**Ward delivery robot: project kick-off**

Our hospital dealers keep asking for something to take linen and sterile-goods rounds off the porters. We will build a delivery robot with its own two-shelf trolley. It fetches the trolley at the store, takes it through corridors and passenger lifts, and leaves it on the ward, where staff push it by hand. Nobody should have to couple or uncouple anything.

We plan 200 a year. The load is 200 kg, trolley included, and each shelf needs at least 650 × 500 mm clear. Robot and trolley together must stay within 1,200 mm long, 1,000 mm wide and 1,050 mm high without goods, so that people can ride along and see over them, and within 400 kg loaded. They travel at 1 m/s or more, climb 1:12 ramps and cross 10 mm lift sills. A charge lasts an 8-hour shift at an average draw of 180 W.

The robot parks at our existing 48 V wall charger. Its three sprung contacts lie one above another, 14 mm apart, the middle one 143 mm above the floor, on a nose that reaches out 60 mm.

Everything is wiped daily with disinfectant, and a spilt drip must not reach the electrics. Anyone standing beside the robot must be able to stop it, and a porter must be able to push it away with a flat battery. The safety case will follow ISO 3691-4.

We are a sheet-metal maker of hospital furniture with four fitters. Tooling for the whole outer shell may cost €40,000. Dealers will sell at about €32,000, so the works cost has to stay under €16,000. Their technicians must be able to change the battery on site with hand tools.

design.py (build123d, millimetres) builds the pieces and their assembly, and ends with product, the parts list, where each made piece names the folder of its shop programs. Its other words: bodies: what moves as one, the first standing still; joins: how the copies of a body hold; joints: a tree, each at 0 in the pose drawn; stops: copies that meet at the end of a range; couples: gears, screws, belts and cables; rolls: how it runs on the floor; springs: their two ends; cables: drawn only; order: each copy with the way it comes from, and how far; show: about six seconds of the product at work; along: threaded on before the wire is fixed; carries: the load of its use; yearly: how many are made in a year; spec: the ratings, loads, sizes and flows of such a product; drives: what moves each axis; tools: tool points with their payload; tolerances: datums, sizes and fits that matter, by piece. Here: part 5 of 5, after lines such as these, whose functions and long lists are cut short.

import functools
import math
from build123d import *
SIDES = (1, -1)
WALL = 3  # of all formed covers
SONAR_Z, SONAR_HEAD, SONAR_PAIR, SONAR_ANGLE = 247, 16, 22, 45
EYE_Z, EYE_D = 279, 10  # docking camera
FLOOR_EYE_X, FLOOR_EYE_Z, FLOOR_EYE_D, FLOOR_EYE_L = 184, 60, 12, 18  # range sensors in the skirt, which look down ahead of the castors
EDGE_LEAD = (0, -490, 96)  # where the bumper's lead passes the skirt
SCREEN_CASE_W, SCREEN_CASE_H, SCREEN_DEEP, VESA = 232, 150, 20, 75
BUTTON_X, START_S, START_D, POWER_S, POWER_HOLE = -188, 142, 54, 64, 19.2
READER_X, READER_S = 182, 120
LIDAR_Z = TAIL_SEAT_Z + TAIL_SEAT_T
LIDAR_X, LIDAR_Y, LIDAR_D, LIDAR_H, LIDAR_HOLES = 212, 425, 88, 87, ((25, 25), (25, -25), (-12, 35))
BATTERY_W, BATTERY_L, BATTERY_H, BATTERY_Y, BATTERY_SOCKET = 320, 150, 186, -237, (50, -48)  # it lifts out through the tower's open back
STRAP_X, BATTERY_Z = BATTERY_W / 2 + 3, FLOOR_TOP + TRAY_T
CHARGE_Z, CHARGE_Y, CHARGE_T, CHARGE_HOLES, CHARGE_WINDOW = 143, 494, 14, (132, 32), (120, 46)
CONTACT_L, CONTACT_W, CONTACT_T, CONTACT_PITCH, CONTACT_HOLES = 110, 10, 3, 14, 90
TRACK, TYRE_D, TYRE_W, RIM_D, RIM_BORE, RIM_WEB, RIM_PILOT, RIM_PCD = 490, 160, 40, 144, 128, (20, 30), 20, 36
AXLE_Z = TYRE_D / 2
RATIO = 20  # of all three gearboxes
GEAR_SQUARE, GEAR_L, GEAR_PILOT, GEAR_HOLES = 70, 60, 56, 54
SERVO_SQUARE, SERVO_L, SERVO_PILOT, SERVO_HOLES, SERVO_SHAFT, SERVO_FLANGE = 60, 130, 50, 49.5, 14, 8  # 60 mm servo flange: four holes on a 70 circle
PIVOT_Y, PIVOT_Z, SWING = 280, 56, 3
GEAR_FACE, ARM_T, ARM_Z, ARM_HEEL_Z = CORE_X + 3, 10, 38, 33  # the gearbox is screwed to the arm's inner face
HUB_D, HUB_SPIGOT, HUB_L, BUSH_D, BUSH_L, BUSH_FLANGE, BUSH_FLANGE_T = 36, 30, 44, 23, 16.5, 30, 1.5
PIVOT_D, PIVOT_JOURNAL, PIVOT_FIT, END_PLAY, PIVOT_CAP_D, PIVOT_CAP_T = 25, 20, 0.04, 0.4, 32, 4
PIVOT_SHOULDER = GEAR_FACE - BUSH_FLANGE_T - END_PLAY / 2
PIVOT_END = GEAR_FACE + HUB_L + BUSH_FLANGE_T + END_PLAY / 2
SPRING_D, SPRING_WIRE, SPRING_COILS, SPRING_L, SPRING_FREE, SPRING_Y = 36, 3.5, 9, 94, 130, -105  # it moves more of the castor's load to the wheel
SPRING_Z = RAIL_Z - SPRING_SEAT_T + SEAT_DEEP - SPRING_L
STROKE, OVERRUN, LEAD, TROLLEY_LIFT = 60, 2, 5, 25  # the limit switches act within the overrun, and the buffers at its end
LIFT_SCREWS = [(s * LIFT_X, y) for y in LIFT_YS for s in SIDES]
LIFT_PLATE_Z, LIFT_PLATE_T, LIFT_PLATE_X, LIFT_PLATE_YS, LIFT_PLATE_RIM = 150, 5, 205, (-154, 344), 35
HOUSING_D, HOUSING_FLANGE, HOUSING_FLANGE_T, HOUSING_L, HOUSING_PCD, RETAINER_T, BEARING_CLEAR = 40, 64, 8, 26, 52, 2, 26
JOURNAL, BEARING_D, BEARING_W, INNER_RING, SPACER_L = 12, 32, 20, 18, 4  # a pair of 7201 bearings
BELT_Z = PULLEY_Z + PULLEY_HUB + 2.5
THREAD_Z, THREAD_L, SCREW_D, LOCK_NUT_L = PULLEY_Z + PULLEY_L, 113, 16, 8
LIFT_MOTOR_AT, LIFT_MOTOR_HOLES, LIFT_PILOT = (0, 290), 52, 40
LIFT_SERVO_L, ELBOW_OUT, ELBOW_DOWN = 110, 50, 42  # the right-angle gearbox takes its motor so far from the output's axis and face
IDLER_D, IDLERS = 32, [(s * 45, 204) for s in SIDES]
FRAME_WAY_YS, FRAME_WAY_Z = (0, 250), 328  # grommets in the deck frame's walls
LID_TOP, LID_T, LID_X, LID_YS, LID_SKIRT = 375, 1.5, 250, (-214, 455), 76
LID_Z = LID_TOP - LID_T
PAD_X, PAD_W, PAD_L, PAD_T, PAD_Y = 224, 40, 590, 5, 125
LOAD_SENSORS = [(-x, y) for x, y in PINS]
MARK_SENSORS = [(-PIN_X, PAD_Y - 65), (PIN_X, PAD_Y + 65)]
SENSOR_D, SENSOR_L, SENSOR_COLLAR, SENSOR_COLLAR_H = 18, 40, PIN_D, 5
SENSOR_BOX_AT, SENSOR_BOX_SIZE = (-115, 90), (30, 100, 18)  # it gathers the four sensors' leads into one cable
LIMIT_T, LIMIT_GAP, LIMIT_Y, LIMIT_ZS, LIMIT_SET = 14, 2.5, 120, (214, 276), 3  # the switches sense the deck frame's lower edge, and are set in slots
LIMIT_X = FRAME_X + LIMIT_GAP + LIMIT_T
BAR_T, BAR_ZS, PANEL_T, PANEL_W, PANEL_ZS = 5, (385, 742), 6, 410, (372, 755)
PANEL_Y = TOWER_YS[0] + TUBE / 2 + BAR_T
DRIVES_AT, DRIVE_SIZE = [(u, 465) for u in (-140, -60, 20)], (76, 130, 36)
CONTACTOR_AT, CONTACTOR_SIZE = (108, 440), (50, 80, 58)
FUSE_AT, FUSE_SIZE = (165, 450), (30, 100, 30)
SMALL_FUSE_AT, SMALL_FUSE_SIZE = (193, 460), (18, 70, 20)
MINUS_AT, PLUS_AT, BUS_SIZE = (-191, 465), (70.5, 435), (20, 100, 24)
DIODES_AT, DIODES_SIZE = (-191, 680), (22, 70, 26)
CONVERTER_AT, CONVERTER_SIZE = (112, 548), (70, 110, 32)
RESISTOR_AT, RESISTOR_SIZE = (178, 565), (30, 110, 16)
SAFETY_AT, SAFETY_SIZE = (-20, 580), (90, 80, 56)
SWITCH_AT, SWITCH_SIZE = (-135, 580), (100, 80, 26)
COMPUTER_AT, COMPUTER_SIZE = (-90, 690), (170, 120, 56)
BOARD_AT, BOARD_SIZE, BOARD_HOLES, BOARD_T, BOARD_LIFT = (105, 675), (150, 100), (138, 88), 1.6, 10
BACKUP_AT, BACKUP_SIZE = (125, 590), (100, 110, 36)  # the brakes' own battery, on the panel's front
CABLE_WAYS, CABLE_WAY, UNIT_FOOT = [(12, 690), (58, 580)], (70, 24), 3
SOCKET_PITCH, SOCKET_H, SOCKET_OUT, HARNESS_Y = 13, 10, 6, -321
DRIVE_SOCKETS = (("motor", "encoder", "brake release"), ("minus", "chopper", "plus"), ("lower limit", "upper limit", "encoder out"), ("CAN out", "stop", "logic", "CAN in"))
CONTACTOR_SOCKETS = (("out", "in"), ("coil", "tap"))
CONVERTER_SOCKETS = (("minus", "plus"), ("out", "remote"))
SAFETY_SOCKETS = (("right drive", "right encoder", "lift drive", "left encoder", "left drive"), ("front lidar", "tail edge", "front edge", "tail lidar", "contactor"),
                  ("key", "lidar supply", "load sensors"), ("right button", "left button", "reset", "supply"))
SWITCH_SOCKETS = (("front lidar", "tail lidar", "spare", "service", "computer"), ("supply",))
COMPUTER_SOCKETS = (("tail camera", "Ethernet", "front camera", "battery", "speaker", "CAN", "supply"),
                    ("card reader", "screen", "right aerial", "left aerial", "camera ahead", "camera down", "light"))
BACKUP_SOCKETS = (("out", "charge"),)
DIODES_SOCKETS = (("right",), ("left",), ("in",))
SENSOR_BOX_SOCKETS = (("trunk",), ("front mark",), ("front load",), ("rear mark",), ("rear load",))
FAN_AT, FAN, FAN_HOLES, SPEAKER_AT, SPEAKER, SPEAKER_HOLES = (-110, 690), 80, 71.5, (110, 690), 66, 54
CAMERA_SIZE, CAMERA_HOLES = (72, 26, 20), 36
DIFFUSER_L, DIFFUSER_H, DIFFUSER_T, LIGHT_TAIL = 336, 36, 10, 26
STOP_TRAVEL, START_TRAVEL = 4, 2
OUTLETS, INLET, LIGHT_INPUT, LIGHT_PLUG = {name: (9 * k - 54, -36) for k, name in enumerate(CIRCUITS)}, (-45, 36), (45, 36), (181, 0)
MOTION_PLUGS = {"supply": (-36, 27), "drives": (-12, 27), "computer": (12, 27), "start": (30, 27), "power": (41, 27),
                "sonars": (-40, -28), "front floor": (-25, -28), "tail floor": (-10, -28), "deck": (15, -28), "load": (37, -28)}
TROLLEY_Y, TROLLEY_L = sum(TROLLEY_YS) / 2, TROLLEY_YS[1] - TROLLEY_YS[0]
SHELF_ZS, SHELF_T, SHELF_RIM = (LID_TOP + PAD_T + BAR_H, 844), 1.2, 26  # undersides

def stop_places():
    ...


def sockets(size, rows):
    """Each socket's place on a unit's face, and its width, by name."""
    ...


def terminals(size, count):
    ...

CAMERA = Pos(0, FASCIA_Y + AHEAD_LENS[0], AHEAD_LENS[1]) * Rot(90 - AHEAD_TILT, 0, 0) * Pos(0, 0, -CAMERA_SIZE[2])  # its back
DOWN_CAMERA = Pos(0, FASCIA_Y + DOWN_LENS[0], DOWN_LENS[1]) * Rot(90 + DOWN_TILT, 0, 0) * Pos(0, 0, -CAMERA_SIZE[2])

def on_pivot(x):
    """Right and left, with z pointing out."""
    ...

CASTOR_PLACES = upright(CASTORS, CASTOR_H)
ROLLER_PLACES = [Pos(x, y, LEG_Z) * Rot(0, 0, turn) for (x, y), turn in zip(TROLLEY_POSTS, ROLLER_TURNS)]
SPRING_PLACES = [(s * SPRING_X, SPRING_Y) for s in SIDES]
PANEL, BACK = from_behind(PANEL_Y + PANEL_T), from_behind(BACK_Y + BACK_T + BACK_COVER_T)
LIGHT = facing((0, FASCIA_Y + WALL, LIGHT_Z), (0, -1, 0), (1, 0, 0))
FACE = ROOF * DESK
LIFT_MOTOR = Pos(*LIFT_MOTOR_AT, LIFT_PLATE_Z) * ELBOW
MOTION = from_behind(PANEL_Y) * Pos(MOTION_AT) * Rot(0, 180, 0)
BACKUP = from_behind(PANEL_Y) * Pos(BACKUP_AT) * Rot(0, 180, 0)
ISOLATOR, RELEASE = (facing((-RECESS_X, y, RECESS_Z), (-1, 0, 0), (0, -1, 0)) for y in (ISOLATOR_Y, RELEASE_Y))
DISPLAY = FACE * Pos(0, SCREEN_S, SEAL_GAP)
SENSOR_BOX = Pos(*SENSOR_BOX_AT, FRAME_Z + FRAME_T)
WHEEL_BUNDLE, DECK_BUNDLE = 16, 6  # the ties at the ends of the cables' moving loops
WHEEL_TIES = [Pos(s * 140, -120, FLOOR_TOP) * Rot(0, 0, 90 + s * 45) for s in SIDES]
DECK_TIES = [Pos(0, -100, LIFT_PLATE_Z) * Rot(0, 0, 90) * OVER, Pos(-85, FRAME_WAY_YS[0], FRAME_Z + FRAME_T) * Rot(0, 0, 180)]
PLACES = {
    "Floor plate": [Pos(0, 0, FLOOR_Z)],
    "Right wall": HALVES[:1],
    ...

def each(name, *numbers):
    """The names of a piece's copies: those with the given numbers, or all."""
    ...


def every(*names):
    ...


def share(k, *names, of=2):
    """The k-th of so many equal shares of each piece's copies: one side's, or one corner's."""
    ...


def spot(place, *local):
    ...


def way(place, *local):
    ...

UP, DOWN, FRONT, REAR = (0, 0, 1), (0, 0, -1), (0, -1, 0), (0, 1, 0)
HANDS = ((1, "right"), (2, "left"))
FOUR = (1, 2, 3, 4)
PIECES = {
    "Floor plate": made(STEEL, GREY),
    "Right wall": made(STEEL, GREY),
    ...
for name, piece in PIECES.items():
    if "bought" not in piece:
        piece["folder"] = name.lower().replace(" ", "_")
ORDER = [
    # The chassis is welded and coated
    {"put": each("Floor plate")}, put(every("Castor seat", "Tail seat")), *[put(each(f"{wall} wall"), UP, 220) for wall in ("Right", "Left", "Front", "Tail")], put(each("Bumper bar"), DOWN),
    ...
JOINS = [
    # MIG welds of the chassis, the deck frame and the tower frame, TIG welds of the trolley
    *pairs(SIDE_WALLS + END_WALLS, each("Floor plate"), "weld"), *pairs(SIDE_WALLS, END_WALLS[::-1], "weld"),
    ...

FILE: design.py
BODIES = {"chassis": each("Floor plate")}
JOINTS, STOPS, COUPLES, SPRINGS = [], [], [], []


def moves(name, kind, on, at, axis, parts, **more):
    """A body, and the joint of the same name that carries it."""
    BODIES[name] = parts
    JOINTS.append({"name": name, "type": kind, "on": on, "moves": name, "at": list(at), "axis": list(axis), **more})


for k, hand in HANDS:
    side, rocker = SIDES[k - 1], f"{hand} rocker"  # a level floor holds each rocker at 0; it swings only in a hollow or over a crest, and a positive angle lowers the wheel
    moves(rocker, "hinge", "chassis", spot(on_pivot(GEAR_FACE + HUB_L / 2)[k - 1]), (1, 0, 0), share(k, "Rocker arm", "Rocker hub", "Rocker pad", "Rocker bush", "Wheel gearbox", "Wheel motor", "Motor screw", "Gearbox screw")
          + each("Spring seat", k) + share(2 * k - 1, "Castor plate", "Castor screw", of=4), range=[-SWING, SWING])
    moves(f"{hand} wheel", "hinge", rocker, (side * TRACK / 2, 0, AXLE_Z), (1, 0, 0), share(k, "Gearbox output", "Wheel rim", "Tyre", "Wheel screw"))
    moves(f"{hand} rotor", "hinge", rocker, (side * (GEAR_FACE - GEAR_L), 0, AXLE_Z), (1, 0, 0), share(k, "Wheel motor rotor", "Motor key", "Gearbox input"))
    COUPLES.append({"follows": f"{hand} rotor", "drive": f"{hand} wheel", "ratio": RATIO, "between": share(k, "Gearbox input", "Gearbox output"), "unit": True})
    STOPS += [{"joint": rocker, "at": at, "between": [f"Rocker arm-{k}", f"Rocker buffer-{n}"]} for at, n in ((SWING, k), (-SWING, k + 2))]
    SPRINGS.append({"copy": f"Wheel spring-{k}", "from": [rocker, [*SPRING_PLACES[k - 1], SPRING_Z]], "to": ["chassis", [*SPRING_PLACES[k - 1], SPRING_Z + SPRING_L]]})
    moves(f"{hand} stop button", "slide", "chassis", spot(stop_places()[k - 1]), way(stop_places()[k - 1], 0, 0, -1), each("Stop button head", k), range=[0, STOP_TRAVEL],
          holds_by=[f"Stop button-{k}", f"Stop button head-{k}"])
    moves(f"{hand} idler", "hinge", "chassis", (*IDLERS[k - 1], BELT_Z), UP, each("Idler roller", k))
# A stop button latches and the start button springs back, each by its own mechanism. The power button, the isolator, the key switch and the trolley's brake pedals move too, and are drawn fixed
moves("start button", "slide", "chassis", spot(PLACES["Start button"][0]), way(FACE, 0, 0, -1), each("Start button dome"), range=[0, START_TRAVEL], holds_by=["Start button-1", "Start button dome-1"])
moves("lift", "slide", "chassis", (0, PAD_Y, LID_TOP), UP, every("Deck frame", "Deck bar", "Ball nut", "Guide bush", "Bush screw", "Ball nut screw", "Deck lid", "Lid screw, thread lock", "Grip pad", "Lid seal", "Locating pin", "Pin screw, thread lock",
                                                                 "Load sensor", "Mark sensor", "Sensor nut", "Sensor box", "Sensor box screw", "Deck grommet") + each("Deck cable tie", 2), range=[-STROKE - OVERRUN, OVERRUN])
STOPS += [{"joint": "lift", "at": at, "between": ["Guide bush-1", f"Buffer ring-{n}"]} for at, n in ((-STROKE - OVERRUN, 1), (OVERRUN, 5))]
# The trolley only lies on the deck: once its castors stand on the floor, the deck sinks away under it by this range.
moves("trolley", "slide", "lift", (0, TROLLEY_Y, SHELF_ZS[0]), UP, every("Lower shelf", "Shelf", "Trolley post", "Castor plug", "Post cap", "Docking bar", "Slotted bar", "Shelf bar", "Side rail", "Long guard", "Short guard",
                                                                         "Trolley castor head", "Reflector", "Linen pack", "Instrument pack"), range=[0, STROKE + OVERRUN - TROLLEY_LIFT], loose=True)
for k in FOUR:
    moves(f"lift screw {k}", "hinge", "chassis", (*LIFT_SCREWS[k - 1], THREAD_Z), UP, [f"{name}-{k}" for name in ("Ball screw", "Key", "Pulley", "Set screw", "Pulley spacer", "Bearing inner ring", "Lock nut")])
    COUPLES.append({"follows": f"lift screw {k}", "drive": "lift", "ratio": -360 / LEAD, "between": [f"Ball screw-{k}", f"Ball nut-{k}"], "unit": True})
    moves(f"castor swivel {k}", "hinge", ("right rocker", "chassis", "left rocker", "chassis")[k - 1], spot(CASTOR_PLACES[k - 1]), UP, each("Castor fork", k))
    moves(f"castor wheel {k}", "hinge", f"castor swivel {k}", spot(PLACES["Castor wheel"][k - 1]), (1, 0, 0), each("Castor wheel", k))
    moves(f"trolley swivel {k}", "hinge", "trolley", spot(ROLLER_PLACES[k - 1]), UP, share(k, "Trolley castor fork", "Trolley castor axle", "Trolley castor pedal", of=4))
    moves(f"trolley wheel {k}", "hinge", f"trolley swivel {k}", spot(PLACES["Trolley castor wheel"][k - 1]), way(PLACES["Trolley castor wheel"][k - 1]), each("Trolley castor wheel", k))
moves("lift pulley", "hinge", "chassis", (*LIFT_MOTOR_AT, LIFT_PLATE_Z), UP, ["Lift gearbox output-1", "Key-5", "Pulley-5", "Set screw-5"])
moves("lift rotor", "hinge", "chassis", spot(LIFT_MOTOR), REAR, every("Lift motor rotor", "Lift motor key", "Lift gearbox input"))
# The one belt turns all four screws and both idlers; it is named for one screw, and the other three follow through the deck
COUPLES += [{"follows": "lift pulley", "drive": "lift screw 3", "between": ["Pulley-5", "Pulley-3"], "belt": "Lift belt-1"},
            {"follows": "lift rotor", "drive": "lift pulley", "ratio": RATIO, "between": ["Lift gearbox input-1", "Lift gearbox output-1"], "unit": True}]


def socket(place, size, rows, name):
    """A unit's socket, and the way out of it."""
    return spot(place, *sockets(size, rows)[name][:2], size[2] + SOCKET_OUT), way(place)


def terminal(at, size, k, of):
    """The k-th of a fuse holder's or terminal bar's terminals, from below."""
    return spot(PANEL, at[0], at[1] + terminals(size, of)[k - 1][1], size[2] + SOCKET_OUT), REAR


def plug(at):
    """A plug on the distribution board."""
    return spot(PANEL, BOARD_AT[0] + at[0], BOARD_AT[1] + at[1], BOARD_LIFT + BOARD_T), REAR


def motion(name):
    """A plug on the motion board."""
    return spot(MOTION, *MOTION_PLUGS[name], BOARD_LIFT + BOARD_T), FRONT


def to_front(z, aside=0, k=1):
    """Through the panel's upper (0) or lower (1) cable way."""
    return [(aside - CABLE_WAYS[k][0], y, z) for y in (-385, -425)]


def out_of(place, *local, towards=(0, 0, -1)):
    return spot(place, *local), way(place, *towards)


def turn_in(end, toward, y):
    """Where a lead from the panel's back has turned into its layer y of the harness; other ends need no such point."""
    at = Vector(*end[0])
    if tuple(end[1]) != REAR or not PANEL_Y < at.Y < y or at.Z < PANEL_ZS[0]:
        return []
    run = Vector(toward[0] - at.X, 0, toward[2] - at.Z)
    return [tuple(at + run.normalized() * min(y - at.Y, 0.35 * run.length) + Vector(0, y - at.Y, 0))]


def cable(d, colour, start, *rest, y=HARNESS_Y, bodies=None):
    """From one socket (its place, and the way out of it) through points to another; bodies names what carries each point, if not the chassis."""
    *between, end = rest
    stops = [start[0], *between, end[0]]
    points = [Vector(*p) for p in (start[0], *turn_in(start, stops[1], y), *between, *turn_in(end, stops[-2], y), end[0])]
    ways = [Vector(*start[1]), *[(b - a).normalized() + (c - b).normalized() for a, b, c in zip(points, points[1:], points[2:])], -Vector(*end[1])]
    carriers = [(bodies or {}).get(k, (bodies or {}).get(k - len(points), "chassis")) for k in range(len(points))]
    return {"d": d, "finish": f"{colour} rubber", "through": [[body, [round(v, 2) for v in p], [round(v, 3) for v in w.normalized()]] for body, p, w in zip(carriers, points, ways)]}


def beside(side, lane):
    """From the tower down in front of the battery, back along its flank, and in under the lift plate; the lanes lie one below the other."""
    y, z = -326 - 9 * lane, 128 - 10 * lane
    return (side * 176, y, 330), (side * 178, y, 215), (side * 194, y + 28 + 5 * lane, z + 22 + 3 * lane), (side * 197, -230, z), (side * 184, -165, z), (side * 140, -128, z - 6)


def tied(tie, bundle, aside=0):
    """Straight through a cable tie."""
    return [spot(tie, x, aside, 4 + bundle / 2) for x in (-14, 14)]


def aft(x):
    """Under the lift plate and over the wheel motors."""
    return (x, -70, 132), (x, 0, 138), (x, 150, 138)


drive = lambda n, name: socket(PLACES["Servo drive"][n], DRIVE_SIZE, DRIVE_SOCKETS, name)
computer = functools.partial(socket, *PLACES["Computer"], COMPUTER_SIZE, COMPUTER_SOCKETS)
safety = functools.partial(socket, *PLACES["Safety controller"], SAFETY_SIZE, SAFETY_SOCKETS)
switch = functools.partial(socket, *PLACES["Ethernet switch"], SWITCH_SIZE, SWITCH_SOCKETS)
contactor = functools.partial(socket, *PLACES["Contactor"], CONTACTOR_SIZE, CONTACTOR_SOCKETS)
converter = functools.partial(socket, *PLACES["Converter"], CONVERTER_SIZE, CONVERTER_SOCKETS)
diodes = functools.partial(socket, *PLACES["Diode module"], DIODES_SIZE, DIODES_SOCKETS)
backup = functools.partial(socket, BACKUP, BACKUP_SIZE, BACKUP_SOCKETS)
sensor_box = functools.partial(socket, SENSOR_BOX, SENSOR_BOX_SIZE, SENSOR_BOX_SOCKETS)
outlet = lambda name: plug(OUTLETS[name])
sonar = lambda n, side: out_of(PLACES["Sonar"][n], side * 21, 0, -12, towards=(side, 0, 0))
fuse = lambda k: terminal(FUSE_AT, FUSE_SIZE, k, 2)
small_fuse = lambda k: terminal(SMALL_FUSE_AT, SMALL_FUSE_SIZE, k, 2)
minus = lambda k: terminal(MINUS_AT, BUS_SIZE, k, 5)
plus = lambda k: terminal(PLUS_AT, BUS_SIZE, k, 5)
isolator = lambda side: out_of(ISOLATOR, 0, 5 * side, -45)
release = lambda x, y: out_of(RELEASE, 5 * x, 5 * y, -45)
stop_button = lambda k, x, y: out_of(stop_places()[k], 5 * x, 5 * y, -40)
start_button = lambda x, y: out_of(FACE, BUTTON_X + 5 * x, START_S + 5 * y, -30)
power_button = lambda x: out_of(FACE, BUTTON_X + 5 * x, POWER_S, -22)
floor_eye = lambda n, side=0: out_of(PLACES["Floor sensor"][n], 3 * side, 0, -FLOOR_EYE_L)
lidar = lambda k, z: out_of(PLACES["Lidar"][k], -LIDAR_D / 2, 0, z - LIDAR_Z, towards=(-1, 0, 0))
deck_sensor = lambda at: ((*at, LID_Z - SENSOR_L), DOWN)
battery = lambda side, x=0: ((side * BATTERY_SOCKET[0] + x, BATTERY_Y + BATTERY_SOCKET[1], BATTERY_Z + BATTERY_H + 14), UP)
strip = lambda k: out_of(PLACES["Ring terminal"][k + 1], 16, 0, 2.4, towards=(1, 0, 0))
BREAKOUT = (-20, 452, 143)  # where the charging cable's three cores part
AXES = tuple(enumerate(("right", "lift", "left")))  # the three drives
ON_DECK = dict.fromkeys(range(12), "lift")

# Supply rails, and what hangs on them
#   48 V, 25 A and 60 A for seconds: battery - 40 A slow fuse - isolator - contactor, and from its input through a 10 A fuse the converter; all return by the minus bar; 10 mm2. The chassis carries no current.
#   Charging, 15 A: the tail's three strips (plus, sense, minus) go to the battery's fused charge port, which its protection board keeps dead until the dock answers on sense.
#     The battery counts its charge, and tells the computer's second CAN port how full and how warm it is, its current, and whether it has met the dock.
#   48 V behind the contactor: plus bar - the power stages of three servo drives, 12 A each and 36 A for seconds; 6 mm2. Each drive feeds its motor and its 24 V brake through one cable, and reads its
#     encoder through another; the lift's drive also reads the two limit switches. The braking resistor hangs on the left drive's chopper, which guards the rail.
#   24 V, 10 A: converter - distribution board - one resetting fuse and one plug for each of: computer, Ethernet switch, safety controller, lidars, screen, motion board, each drive's logic and brake,
#     fan, the brake battery's charger, the start button's lamp, light bar. So drives, encoders and CAN stay alive through every stop.
#   On and off: one pole of the latching power button holds the converter's remote input. When it is let out, the other tells the motion board, the computer shuts down, and after 60 s
#     the converter drops the whole 24 V rail, and the contactor with it.
#   The motion board makes its own 3.3 V. It commands the drives over CAN, carries the inertial sensor, and feeds and reads the sonars, the floor sensors, the deck's sensor box and the console's buttons.
#   5 V from the computer's USB: two depth cameras, two docking cameras, card reader. The computer also drives the speaker and switches the light bar.
#   Emergency stop: both stop buttons and both bumpers - safety controller, in two channels - contactor coil and the drives' torque-off inputs; the brakes then close. The start button's second contact resets it.
#   Protective stop: a lidar's field - safety controller - the drives' quick-stop inputs. The motors brake on a ramp with the contactor shut; torque-off and brakes follow at standstill, or if the ramp is missed.
#     Each lidar's system cable (24 V, two field outputs, field choice) ends on its own port of the safety controller, and its Ethernet cable on the switch.
#     The controller reads both wheels' encoders and the two load sensors, and chooses the fields by speed, direction and trolley. With an empty deck they leave out a trolley's posts and the dock
#     only under 0.15 m/s backwards, which it watches itself; ahead they leave out nothing. With a trolley on the deck they leave out its posts alone.
#   Brake release, 24 V 0.6 A: brake battery - key switch in the left flank - the third contacts of the left and the right stop button - diode module - the wheel drives' forced-release inputs.
#     It needs no other supply. The brakes are open only while the key is held turned, and either stop button closes them; the key's second contact has the safety controller hold the torque off.
#   Only the ties at the moving loops are drawn; the rest of the harness is tied to the frame in the same way, clear of the battery's way out
CABLES = [
    cable(7, "red", battery(-1, -8), (-68, -300, 290), (-120, -320, 355), fuse(1)),
    cable(7, "red", fuse(2), (-172, -335, 488), (-195, -298, 495), isolator(1), y=PANEL_Y), cable(7, "red", isolator(-1), (-192, -297, 476), (-160, -314, 444), contactor("in")),
    cable(3, "red", contactor("tap"), small_fuse(1)), cable(3, "red", small_fuse(2), converter("plus"), y=-342),
    cable(7, "red", contactor("out"), plus(5)), *[cable(5, "red", plus(3 - n), drive(n, "plus"), y=-326 - 6 * n) for n, axis in AXES],
    cable(7, "black", battery(-1, 8), (-30, -300, 290), (110, -322, 375), minus(1)),
    *[cable(5, "black", minus(4 - n), drive(n, "minus"), y=-338 + 6 * n) for n, axis in AXES], cable(3, "black", minus(5), converter("minus"), y=-346),
    cable(4, "red", drive(2, "chopper"), (-110, -330, 492), (spot(PANEL, RESISTOR_AT[0], RESISTOR_AT[1] - 36, RESISTOR_SIZE[2]), REAR), y=-334),
    cable(5, "red", converter("out"), plug(INLET), y=-345),
    cable(8, "black", (BREAKOUT, (1, 0, 0)), (40, 450, 143), (105, 440, 154), (117, 408, 157), (104, 372, 150), (90, 330, 138), (92, 250, 138), *aft(104)[::-1], *beside(1, 0)[:2:-1],
          (194, -280, 170), (172, -288, 245), (95, -288, 275), battery(1)),
    *[cable(4, colour, strip(k), (12, 470, CHARGE_Z + CONTACT_PITCH * k), (-30, 462, CHARGE_Z + 7 * k), (BREAKOUT, (-1, 0, 0))) for k, colour in ((1, "red"), (0, "grey"), (-1, "black"))],
    # Motors, encoders and brakes
    *[cable(d, colour, drive(n, name), (s * 150, y + 10, 372), (s * x, y, 320), (s * x, y, 215), (s * 186, -300, z + 50), (s * 197, -235, z), (s * 182, -168, z - 12), *tied(WHEEL_TIES[n // 2], WHEEL_BUNDLE, s * aside),
            (s * (at + 125) / 2, -92, 56), (s * at, -62, 106), ((s * at, -11, AXLE_Z + 35), FRONT), y=y + 8, bodies={-1: f"{hand} rocker"})
      for n, s, hand in ((0, 1, "right"), (2, -1, "left"))
      for d, colour, name, x, y, z, aside, at in ((8, "orange", "motor", 165, -338, 62, -3.2, GEAR_FACE - GEAR_L - SERVO_L + 42), (6, "green", "encoder", 165, -350, 72, 4, GEAR_FACE - GEAR_L - SERVO_L + 12))],
    *[cable(d, colour, drive(1, name), (-60, -333 - 9 * k, 380), (-150, -326 - 9 * k, 360), *beside(-1, k), *aft(x)[:2], (x, at - 50, 134), (x + 22, at - 8, 116), ((2 * k - 41, at, LIFT_PLATE_Z - ELBOW_DOWN), (-1, 0, 0)), y=-330)
      for k, (d, colour, name, x, at) in enumerate(((7, "orange", "motor", -112, LIFT_MOTOR_AT[1] - ELBOW_OUT - LIFT_SERVO_L + 42), (6, "green", "encoder", -102, LIFT_MOTOR_AT[1] - ELBOW_OUT - LIFT_SERVO_L + 12)))],
    *[cable(4, "black", drive(1, name), (150, -322, 372 + 6 * k), (180, -312 + 6 * k, 270), (183, -290, 212 + 6 * k), (197, -250, 205 + 6 * k), (197, -100, 205 + 6 * k), (188, 30, 210 + 20 * k), (170, 72, z),
            ((LIMIT_X - 7, LIMIT_Y - 20, z), FRONT)) for k, (name, z) in enumerate(zip(("lower limit", "upper limit"), LIMIT_ZS))],
    # CAN: computer - motion board - drives, and computer - battery. Each bus ends in two built-in 120 ohm terminators: the computer's, and the right drive's or the battery's; the other drives' are off.
    cable(4, "violet", computer("CAN"), (-30, -326, 618), (-56, -355, 600), *to_front(598), (-42, -455, 602), (-5, -452, 606), motion("computer")),
    cable(4, "violet", motion("drives"), (15, -455, 598), (-38, -458, 568), *to_front(562)[::-1], (-58, -350, 548), (-56, -326, 510), drive(2, "CAN in")),
    *[cable(4, "violet", drive(n + 1, "CAN out"), drive(n, "CAN in"), y=-349) for n in (1, 0)],
    cable(5, "violet", battery(0), (4, -298, 290), (40, -320, 370), (78, -322, 500), computer("battery")),
    # Stop circuit: contactor coil, torque-off and quick stop, the wheels' encoders, the load sensors, buttons, bumpers and reset
    cable(4, "yellow", safety("contactor"), contactor("coil")), *[cable(4, "yellow", safety(f"{axis} drive"), drive(n, "stop")) for n, axis in AXES],
    *[cable(4, "green", drive(n, "encoder out"), safety(f"{axis} encoder"), y=-326) for n, axis in AXES[::2]],
    cable(4, "yellow", motion("load"), (-22, -446, 553), (-45, -448, 553), *to_front(553)[::-1], (-56, -345, 562), safety("load sensors")),
    *[cable(4, "yellow", stop_button(k - 1, -1, 0), (SIDES[k - 1] * 190, -304, 735), (SIDES[k - 1] * 90, -318, 640), safety(f"{hand} button")) for k, hand in HANDS],
    cable(4, "yellow", ((0, -493, EDGE_LEAD[2]), REAR), (-20, -458, 98), (-72, -445, 106), (-105, -438, 136), (-118, -408, 147), (-125, -375, 165), (-130, -355, 230), (-125, -340, 340), (-40, -321, 480), safety("front edge")),
    cable(4, "yellow", ((0, 493, EDGE_LEAD[2]), FRONT), (20, 458, 98), (76, 445, 112), (104, 444, 148), (124, 408, 165), (102, 368, 157), (80, 330, 140), (82, 250, 138), *aft(94)[::-1], *beside(1, 1)[::-1],
          (70, -321, 500), safety("tail edge")),
    cable(3, "yellow", start_button(1, -1), (-165, -318, 775), (-70, -321, 680), safety("reset")),
    # Brake release: from its battery through the key switch and both stop buttons to the wheels' drives; the key's second contact to the safety controller
    cable(4, "red", backup("out"), (-162, -470, 566), (-200, -465, 572), (-246, -452, 568), (-252, -400, 542), (-215, -365, 520), (-200, -343, 500), release(1, 1)),
    cable(4, "red", release(-1, 1), (-198, -326, 510), (-190, -305, 620), (-205, -296, 735), stop_button(1, 1, -1)),
    cable(4, "red", stop_button(1, 1, 1), (-195, -298, 748), (0, -290, 745), (195, -298, 748), stop_button(0, 1, -1)),
    cable(4, "red", stop_button(0, 1, 1), (212, -306, 748), (195, -335, 720), diodes("in"), y=-350),
    cable(4, "red", diodes("right"), (170, -340, 500), drive(0, "brake release"), y=-345), cable(4, "red", diodes("left"), (180, -335, 560), (90, -335, 490), drive(2, "brake release"), y=-338),
    cable(3, "yellow", release(0, -1), (-190, -330, 490), (-70, -319, 545), safety("key")),
    # Lidars: the system cable to the safety controller, and Ethernet to the switch
    *[cable(6, colour, lidar(0, 156 - k), (138, -436, 150 - k), (120, -408, 147 - k), (122, -375 + k / 2, 165 - k / 2), (150 - k, -360, 230), (150 - k, -355, 330), (x, -324, 450), end)
      for k, colour, x, end in ((0, "blue", 175, switch("front lidar")), (8, "yellow", 110, safety("front lidar")))],
    *[cable(6, colour, lidar(1, 156 - k), (-138, 436, 162 - k), (-120, 408, 164 - k), (k - 104, 372, 150), (k - 90, 330, 138), (k - 90, 250, 138), *aft(k - 92)[::-1], *beside(-1, lane)[::-1], (-120, -326, 385), (x, -321, 480), end)
      for k, colour, lane, x, end in ((0, "blue", 2, 60, switch("tail lidar")), (8, "yellow", 4, -30, safety("tail lidar")))],
    cable(5, "blue", switch("computer"), computer("Ethernet"), y=-326),
    # 24 V from the board
    *[cable(4, "black", outlet(name), end) for name, end in (("computer", computer("supply")), ("switch", switch("supply")), ("safety", safety("supply")), ("lidars", safety("lidar supply")))],
    *[cable(4, "black", outlet(f"{axis} drive"), drive(n, "logic"), y=-326) for n, axis in AXES],
    cable(4, "black", outlet("screen"), (-60, -335, 710), (-15, -335, 780), out_of(DISPLAY, -8, 0, -SCREEN_DEEP), y=-350),
    cable(3, "black", outlet("start lamp"), (-160, -335, 710), (-172, -305, 780), start_button(-1, 0), y=-350),
    cable(4, "black", outlet("motion"), (-68, -358, 596), *to_front(586, -3), (-40, -462, 596), (10, -462, 604), motion("supply"), y=-355),
    cable(3, "black", outlet("brake battery"), (-75, -352, 585), *to_front(575, -3), (-70, -468, 566), (-94, -474, 558), backup("charge"), y=-350),
    cable(4, "black", outlet("light"), (-45, -352, 688), *to_front(690, -3, 0), (20, -448, 672), (150, -448, 668), out_of(LIGHT, *LIGHT_PLUG, -DIFFUSER_T - BOARD_T), y=-350),
    cable(3, "grey", computer("light"), plug(LIGHT_INPUT), y=-328),
    # The back cover's only leads, to fan and speaker, hang in loops with a plug in each: the cover comes 250 back before they are taut
    cable(3, "black", outlet("fan"), (-70, -262, 500), (0, -250, 420), (85, -245, 500), out_of(BACK, FAN_AT[0], FAN_AT[1] - FAN / 2, -15, towards=(0, -1, 0))),
    cable(3, "grey", computer("speaker"), (15, -272, 520), (-45, -265, 460), (-100, -275, 540), (-110, -282, 660), out_of(BACK, *SPEAKER_AT, -32)),
    # The sonars, the front floor sensors and the tail's each have a plug on the motion board, and pass their bus on from one to the next
    cable(4, "black", motion("sonars"), (56, -452, 520), (10, -440, 360), (0, -435, 285), out_of(PLACES["Sonar"][0], 0, 0, -17)),
    *[cable(4, "black", sonar(3 * k + n, -s), (f * s * 200, -f * 484, SONAR_Z), sonar(3 * k, s)) for k, f in enumerate(SIDES) for n, s in ((1, 1), (2, -1))],
    cable(4, "black", sonar(1, 1), (284, -400, SONAR_Z), (284, 0, SONAR_Z), (284, 400, SONAR_Z), sonar(5, -1)),
    *[cable(3, "black", floor_eye(2 * k), (f * 165, -f * 460, 72), (0, -f * 462, 74), (-f * 165, -f * 460, 72), floor_eye(2 * k + 1, 1)) for k, f in enumerate(SIDES)],
    cable(3, "black", floor_eye(1, -1), (-160, -455, 76), (-95, -450, 88), (-92, -440, 118), (-112, -428, 136), (-122, -408, 138), (-130, -378, 160), (-138, -365, 230), (-125, -400, 330), (-30, -442, 380), (38, -452, 520),
          motion("front floor")),
    cable(3, "black", floor_eye(3, -1), (160, 455, 74), (95, 452, 88), (88, 440, 125), (104, 432, 156), (116, 408, 167), (96, 368, 160), (72, 330, 140), (74, 250, 138), *aft(86)[::-1], *beside(1, 2)[::-1],
          (130, -400, 345), (40, -442, 380), (31, -452, 520), motion("tail floor")),
    # The deck: one cable to its sensor box, and a lead from there to each sensor
    cable(5, "black", motion("deck"), (2, -452, 520), (-40, -440, 375), (-120, -400, 350), *beside(-1, 3), (-60, -134, 122), (-18, -135, 138),
          *tied(DECK_TIES[0], DECK_BUNDLE), (5, -40, 148), (40, 25, 195), (25, 15, 270), (-25, 0, 290), *tied(DECK_TIES[1], DECK_BUNDLE), (-120, 8, 300), (-117, 38, 324), sensor_box("trunk"),
          bodies={k: "lift" for k in range(-7, 0)}),
    cable(4, "black", sensor_box("front mark"), (-116, 55, 334), (-132, 8, 331), (-160, FRAME_WAY_YS[0], FRAME_WAY_Z), (-190, 8, 324), (-192, 45, 312), deck_sensor(MARK_SENSORS[0]), bodies=ON_DECK),
    cable(4, "black", sensor_box("front load"), (-90, 80, 335), (100, 8, 333), (160, FRAME_WAY_YS[0], FRAME_WAY_Z), (190, -8, 324), (192, -42, 312), deck_sensor(LOAD_SENSORS[0]), bodies=ON_DECK),
    cable(4, "black", sensor_box("rear mark"), (-90, 115, 335), (95, 246, 333), (160, FRAME_WAY_YS[1], FRAME_WAY_Z), (190, 242, 324), (192, 205, 312), deck_sensor(MARK_SENSORS[1]), bodies=ON_DECK),
    cable(4, "black", sensor_box("rear load"), (-108, 140, 333), (-98, 225, 332), (-122, 252, 330), (-160, FRAME_WAY_YS[1], FRAME_WAY_Z), (-190, 258, 324), (-192, 292, 312), deck_sensor(LOAD_SENSORS[1]), bodies=ON_DECK),
    # The console's two buttons to the motion board, and the power button's second pole to the converter
    *[cable(3, "grey", motion(name), (-14, -448, 632), (-15, -446, z - 14), *to_front(z, -3, 0)[::-1], (-35, -360, z + 20), (-160, y, 775), end)
      for name, z, y, end in (("start", 672, -312, start_button(1, 1)), ("power", 680, -345, power_button(1)))],
    cable(3, "red", power_button(-1), (-188, -350, 760), (-175, -338, 620), converter("remote"), y=-340),
    # The computer's own leads
    cable(4, "grey", computer("screen"), (30, -325, 780), out_of(DISPLAY, 8, 0, -SCREEN_DEEP)),
    cable(3, "grey", computer("card reader"), (168, -315, 740), out_of(FACE, READER_X, READER_S, -WALL - 9)),
    cable(4, "grey", computer("camera ahead"), (-4, -340, 700), *to_front(703, 3, 0), (15, -444, 700), (55, -450, 708), out_of(CAMERA, CAMERA_SIZE[0] / 2, 0, 10, towards=(1, 0, 0))),
    cable(4, "grey", computer("camera down"), (-8, -340, 708), *to_front(713, 0, 0), (-32, -436, 708), (-62, -452, 722), (-68, -460, 762), out_of(DOWN_CAMERA, -CAMERA_SIZE[0] / 2, 0, 10, towards=(-1, 0, 0))),
    *[cable(2, "grey", computer(f"{hand} aerial"), (0, -332, 660 + 4 * k), *to_front(660 + 4 * k, 4, 0), (SIDES[k - 1] * 60, -445, 688), (SIDES[k - 1] * 140, -460, 730), out_of(LIGHT, SIDES[k - 1] * 150, 65, -2)) for k, hand in HANDS],
    cable(3, "grey", computer("front camera"), (100, -328, 470), (70, -335, 370), (25, -400, 300), out_of(PLACES["Docking camera"][0], 0, 0, -17)),
    cable(3, "grey", computer("tail camera"), (192, -312, 380), (215, -315, 292), (255, -315, 276), (285, -275, 275), *[(285, y, 275) for y in (-150, 0, 150, 300, 400)],
          (272, 450, 276), (230, 478, 277), (150, 486, EYE_Z), out_of(PLACES["Docking camera"][1], -15, 0, -11, towards=(-1, 0, 0))),
]

product = {
    "name": "Hospital delivery robot with lifting deck and trolley",
    "yearly": 200,
    "pieces": PIECES,
    "bodies": BODIES,
    "joins": JOINS,
    "joints": JOINTS,
    "stops": STOPS,
    "couples": COUPLES,
    "springs": SPRINGS,
    "rolls": {"along": [0, -1, 0], "wheels": [[f"{hand} wheel", f"Tyre-{k}"] for k, hand in HANDS] + [[f"castor wheel {k}", f"Castor wheel-{k}"] for k in FOUR]},
    # Wheels: 1.27 N m x 20 x 0.92, at the peak 2 N m by the drives' current limit (1.8 in braking), 1.2 m/s. Lift: 3 kN takes 2.7 N m at the screws; the drive's current limit holds the peak to 5 kN.
    "drives": [*[{"joint": f"{hand} wheel", "by": share(k, "Wheel motor", "Wheel motor rotor"), "rated": 23, "peak": 37, "speed": 860, "brake": True} for k, hand in HANDS],
               {"joint": "lift", "by": ["Lift motor-1", "Lift motor rotor-1"], "rated": 3000, "peak": 5000, "speed": 12, "brake": True}],
    "tools": [{"on": "Deck lid-1", "at": [0, TROLLEY_Y, LID_TOP], "payload_kg": 200}],
    "carries": [{"on": each("Grip pad"), "newtons": 1960}],
    "tolerances": {"Bearing housing": {"general": "ISO 2768-mK", "datums": [[HOUSING_PCD / 2, 0, -HOUSING_FLANGE_T], [HOUSING_D / 2, 0, -BEARING_W]],
                                       "features": [{"at": [BEARING_D / 2, 0, -BEARING_W / 2], "size": "H7", "ra": 0.8}]},
                   "Rocker hub": {"general": "ISO 2768-mK", "datums": [[HUB_D / 2 - 1, 0, ARM_T], [HUB_SPIGOT / 2, 0, ARM_T / 2]],
                                  "features": [{"at": [BUSH_D / 2, 0, HUB_L / 2], "size": "H7"}]},
                   "Rocker axle": {"general": "ISO 2768-mK", "datums": [[PIVOT_D / 2 - 1, 0, PIVOT_SHOULDER], [PIVOT_D / 2, 0, 0]],
                                   "features": [{"at": [(PIVOT_JOURNAL - PIVOT_FIT) / 2, 0, s * (PIVOT_END - HUB_L / 2)], "size": "js7", "ra": 0.8} for s in SIDES]}},
    "cables": CABLES,
    "order": ORDER,
    "show": [{"move": {"roll": 500}, "seconds": 1.6}, {"move": {"lift": -TROLLEY_LIFT}, "seconds": 0.7},
             {"move": {"lift": -STROKE, "trolley": STROKE - TROLLEY_LIFT}, "seconds": 0.8}, {"light": True, "seconds": 0.5},
             {"move": {"lift": -TROLLEY_LIFT, "trolley": 0}, "seconds": 0.8}, {"move": {"lift": 0}, "seconds": 0.7}, {"move": {"roll": 1000}, "seconds": 1.6}],
    "spec": {"grams": 163000, "volts": 48, "watts": 180, "run_hours": 8},
}
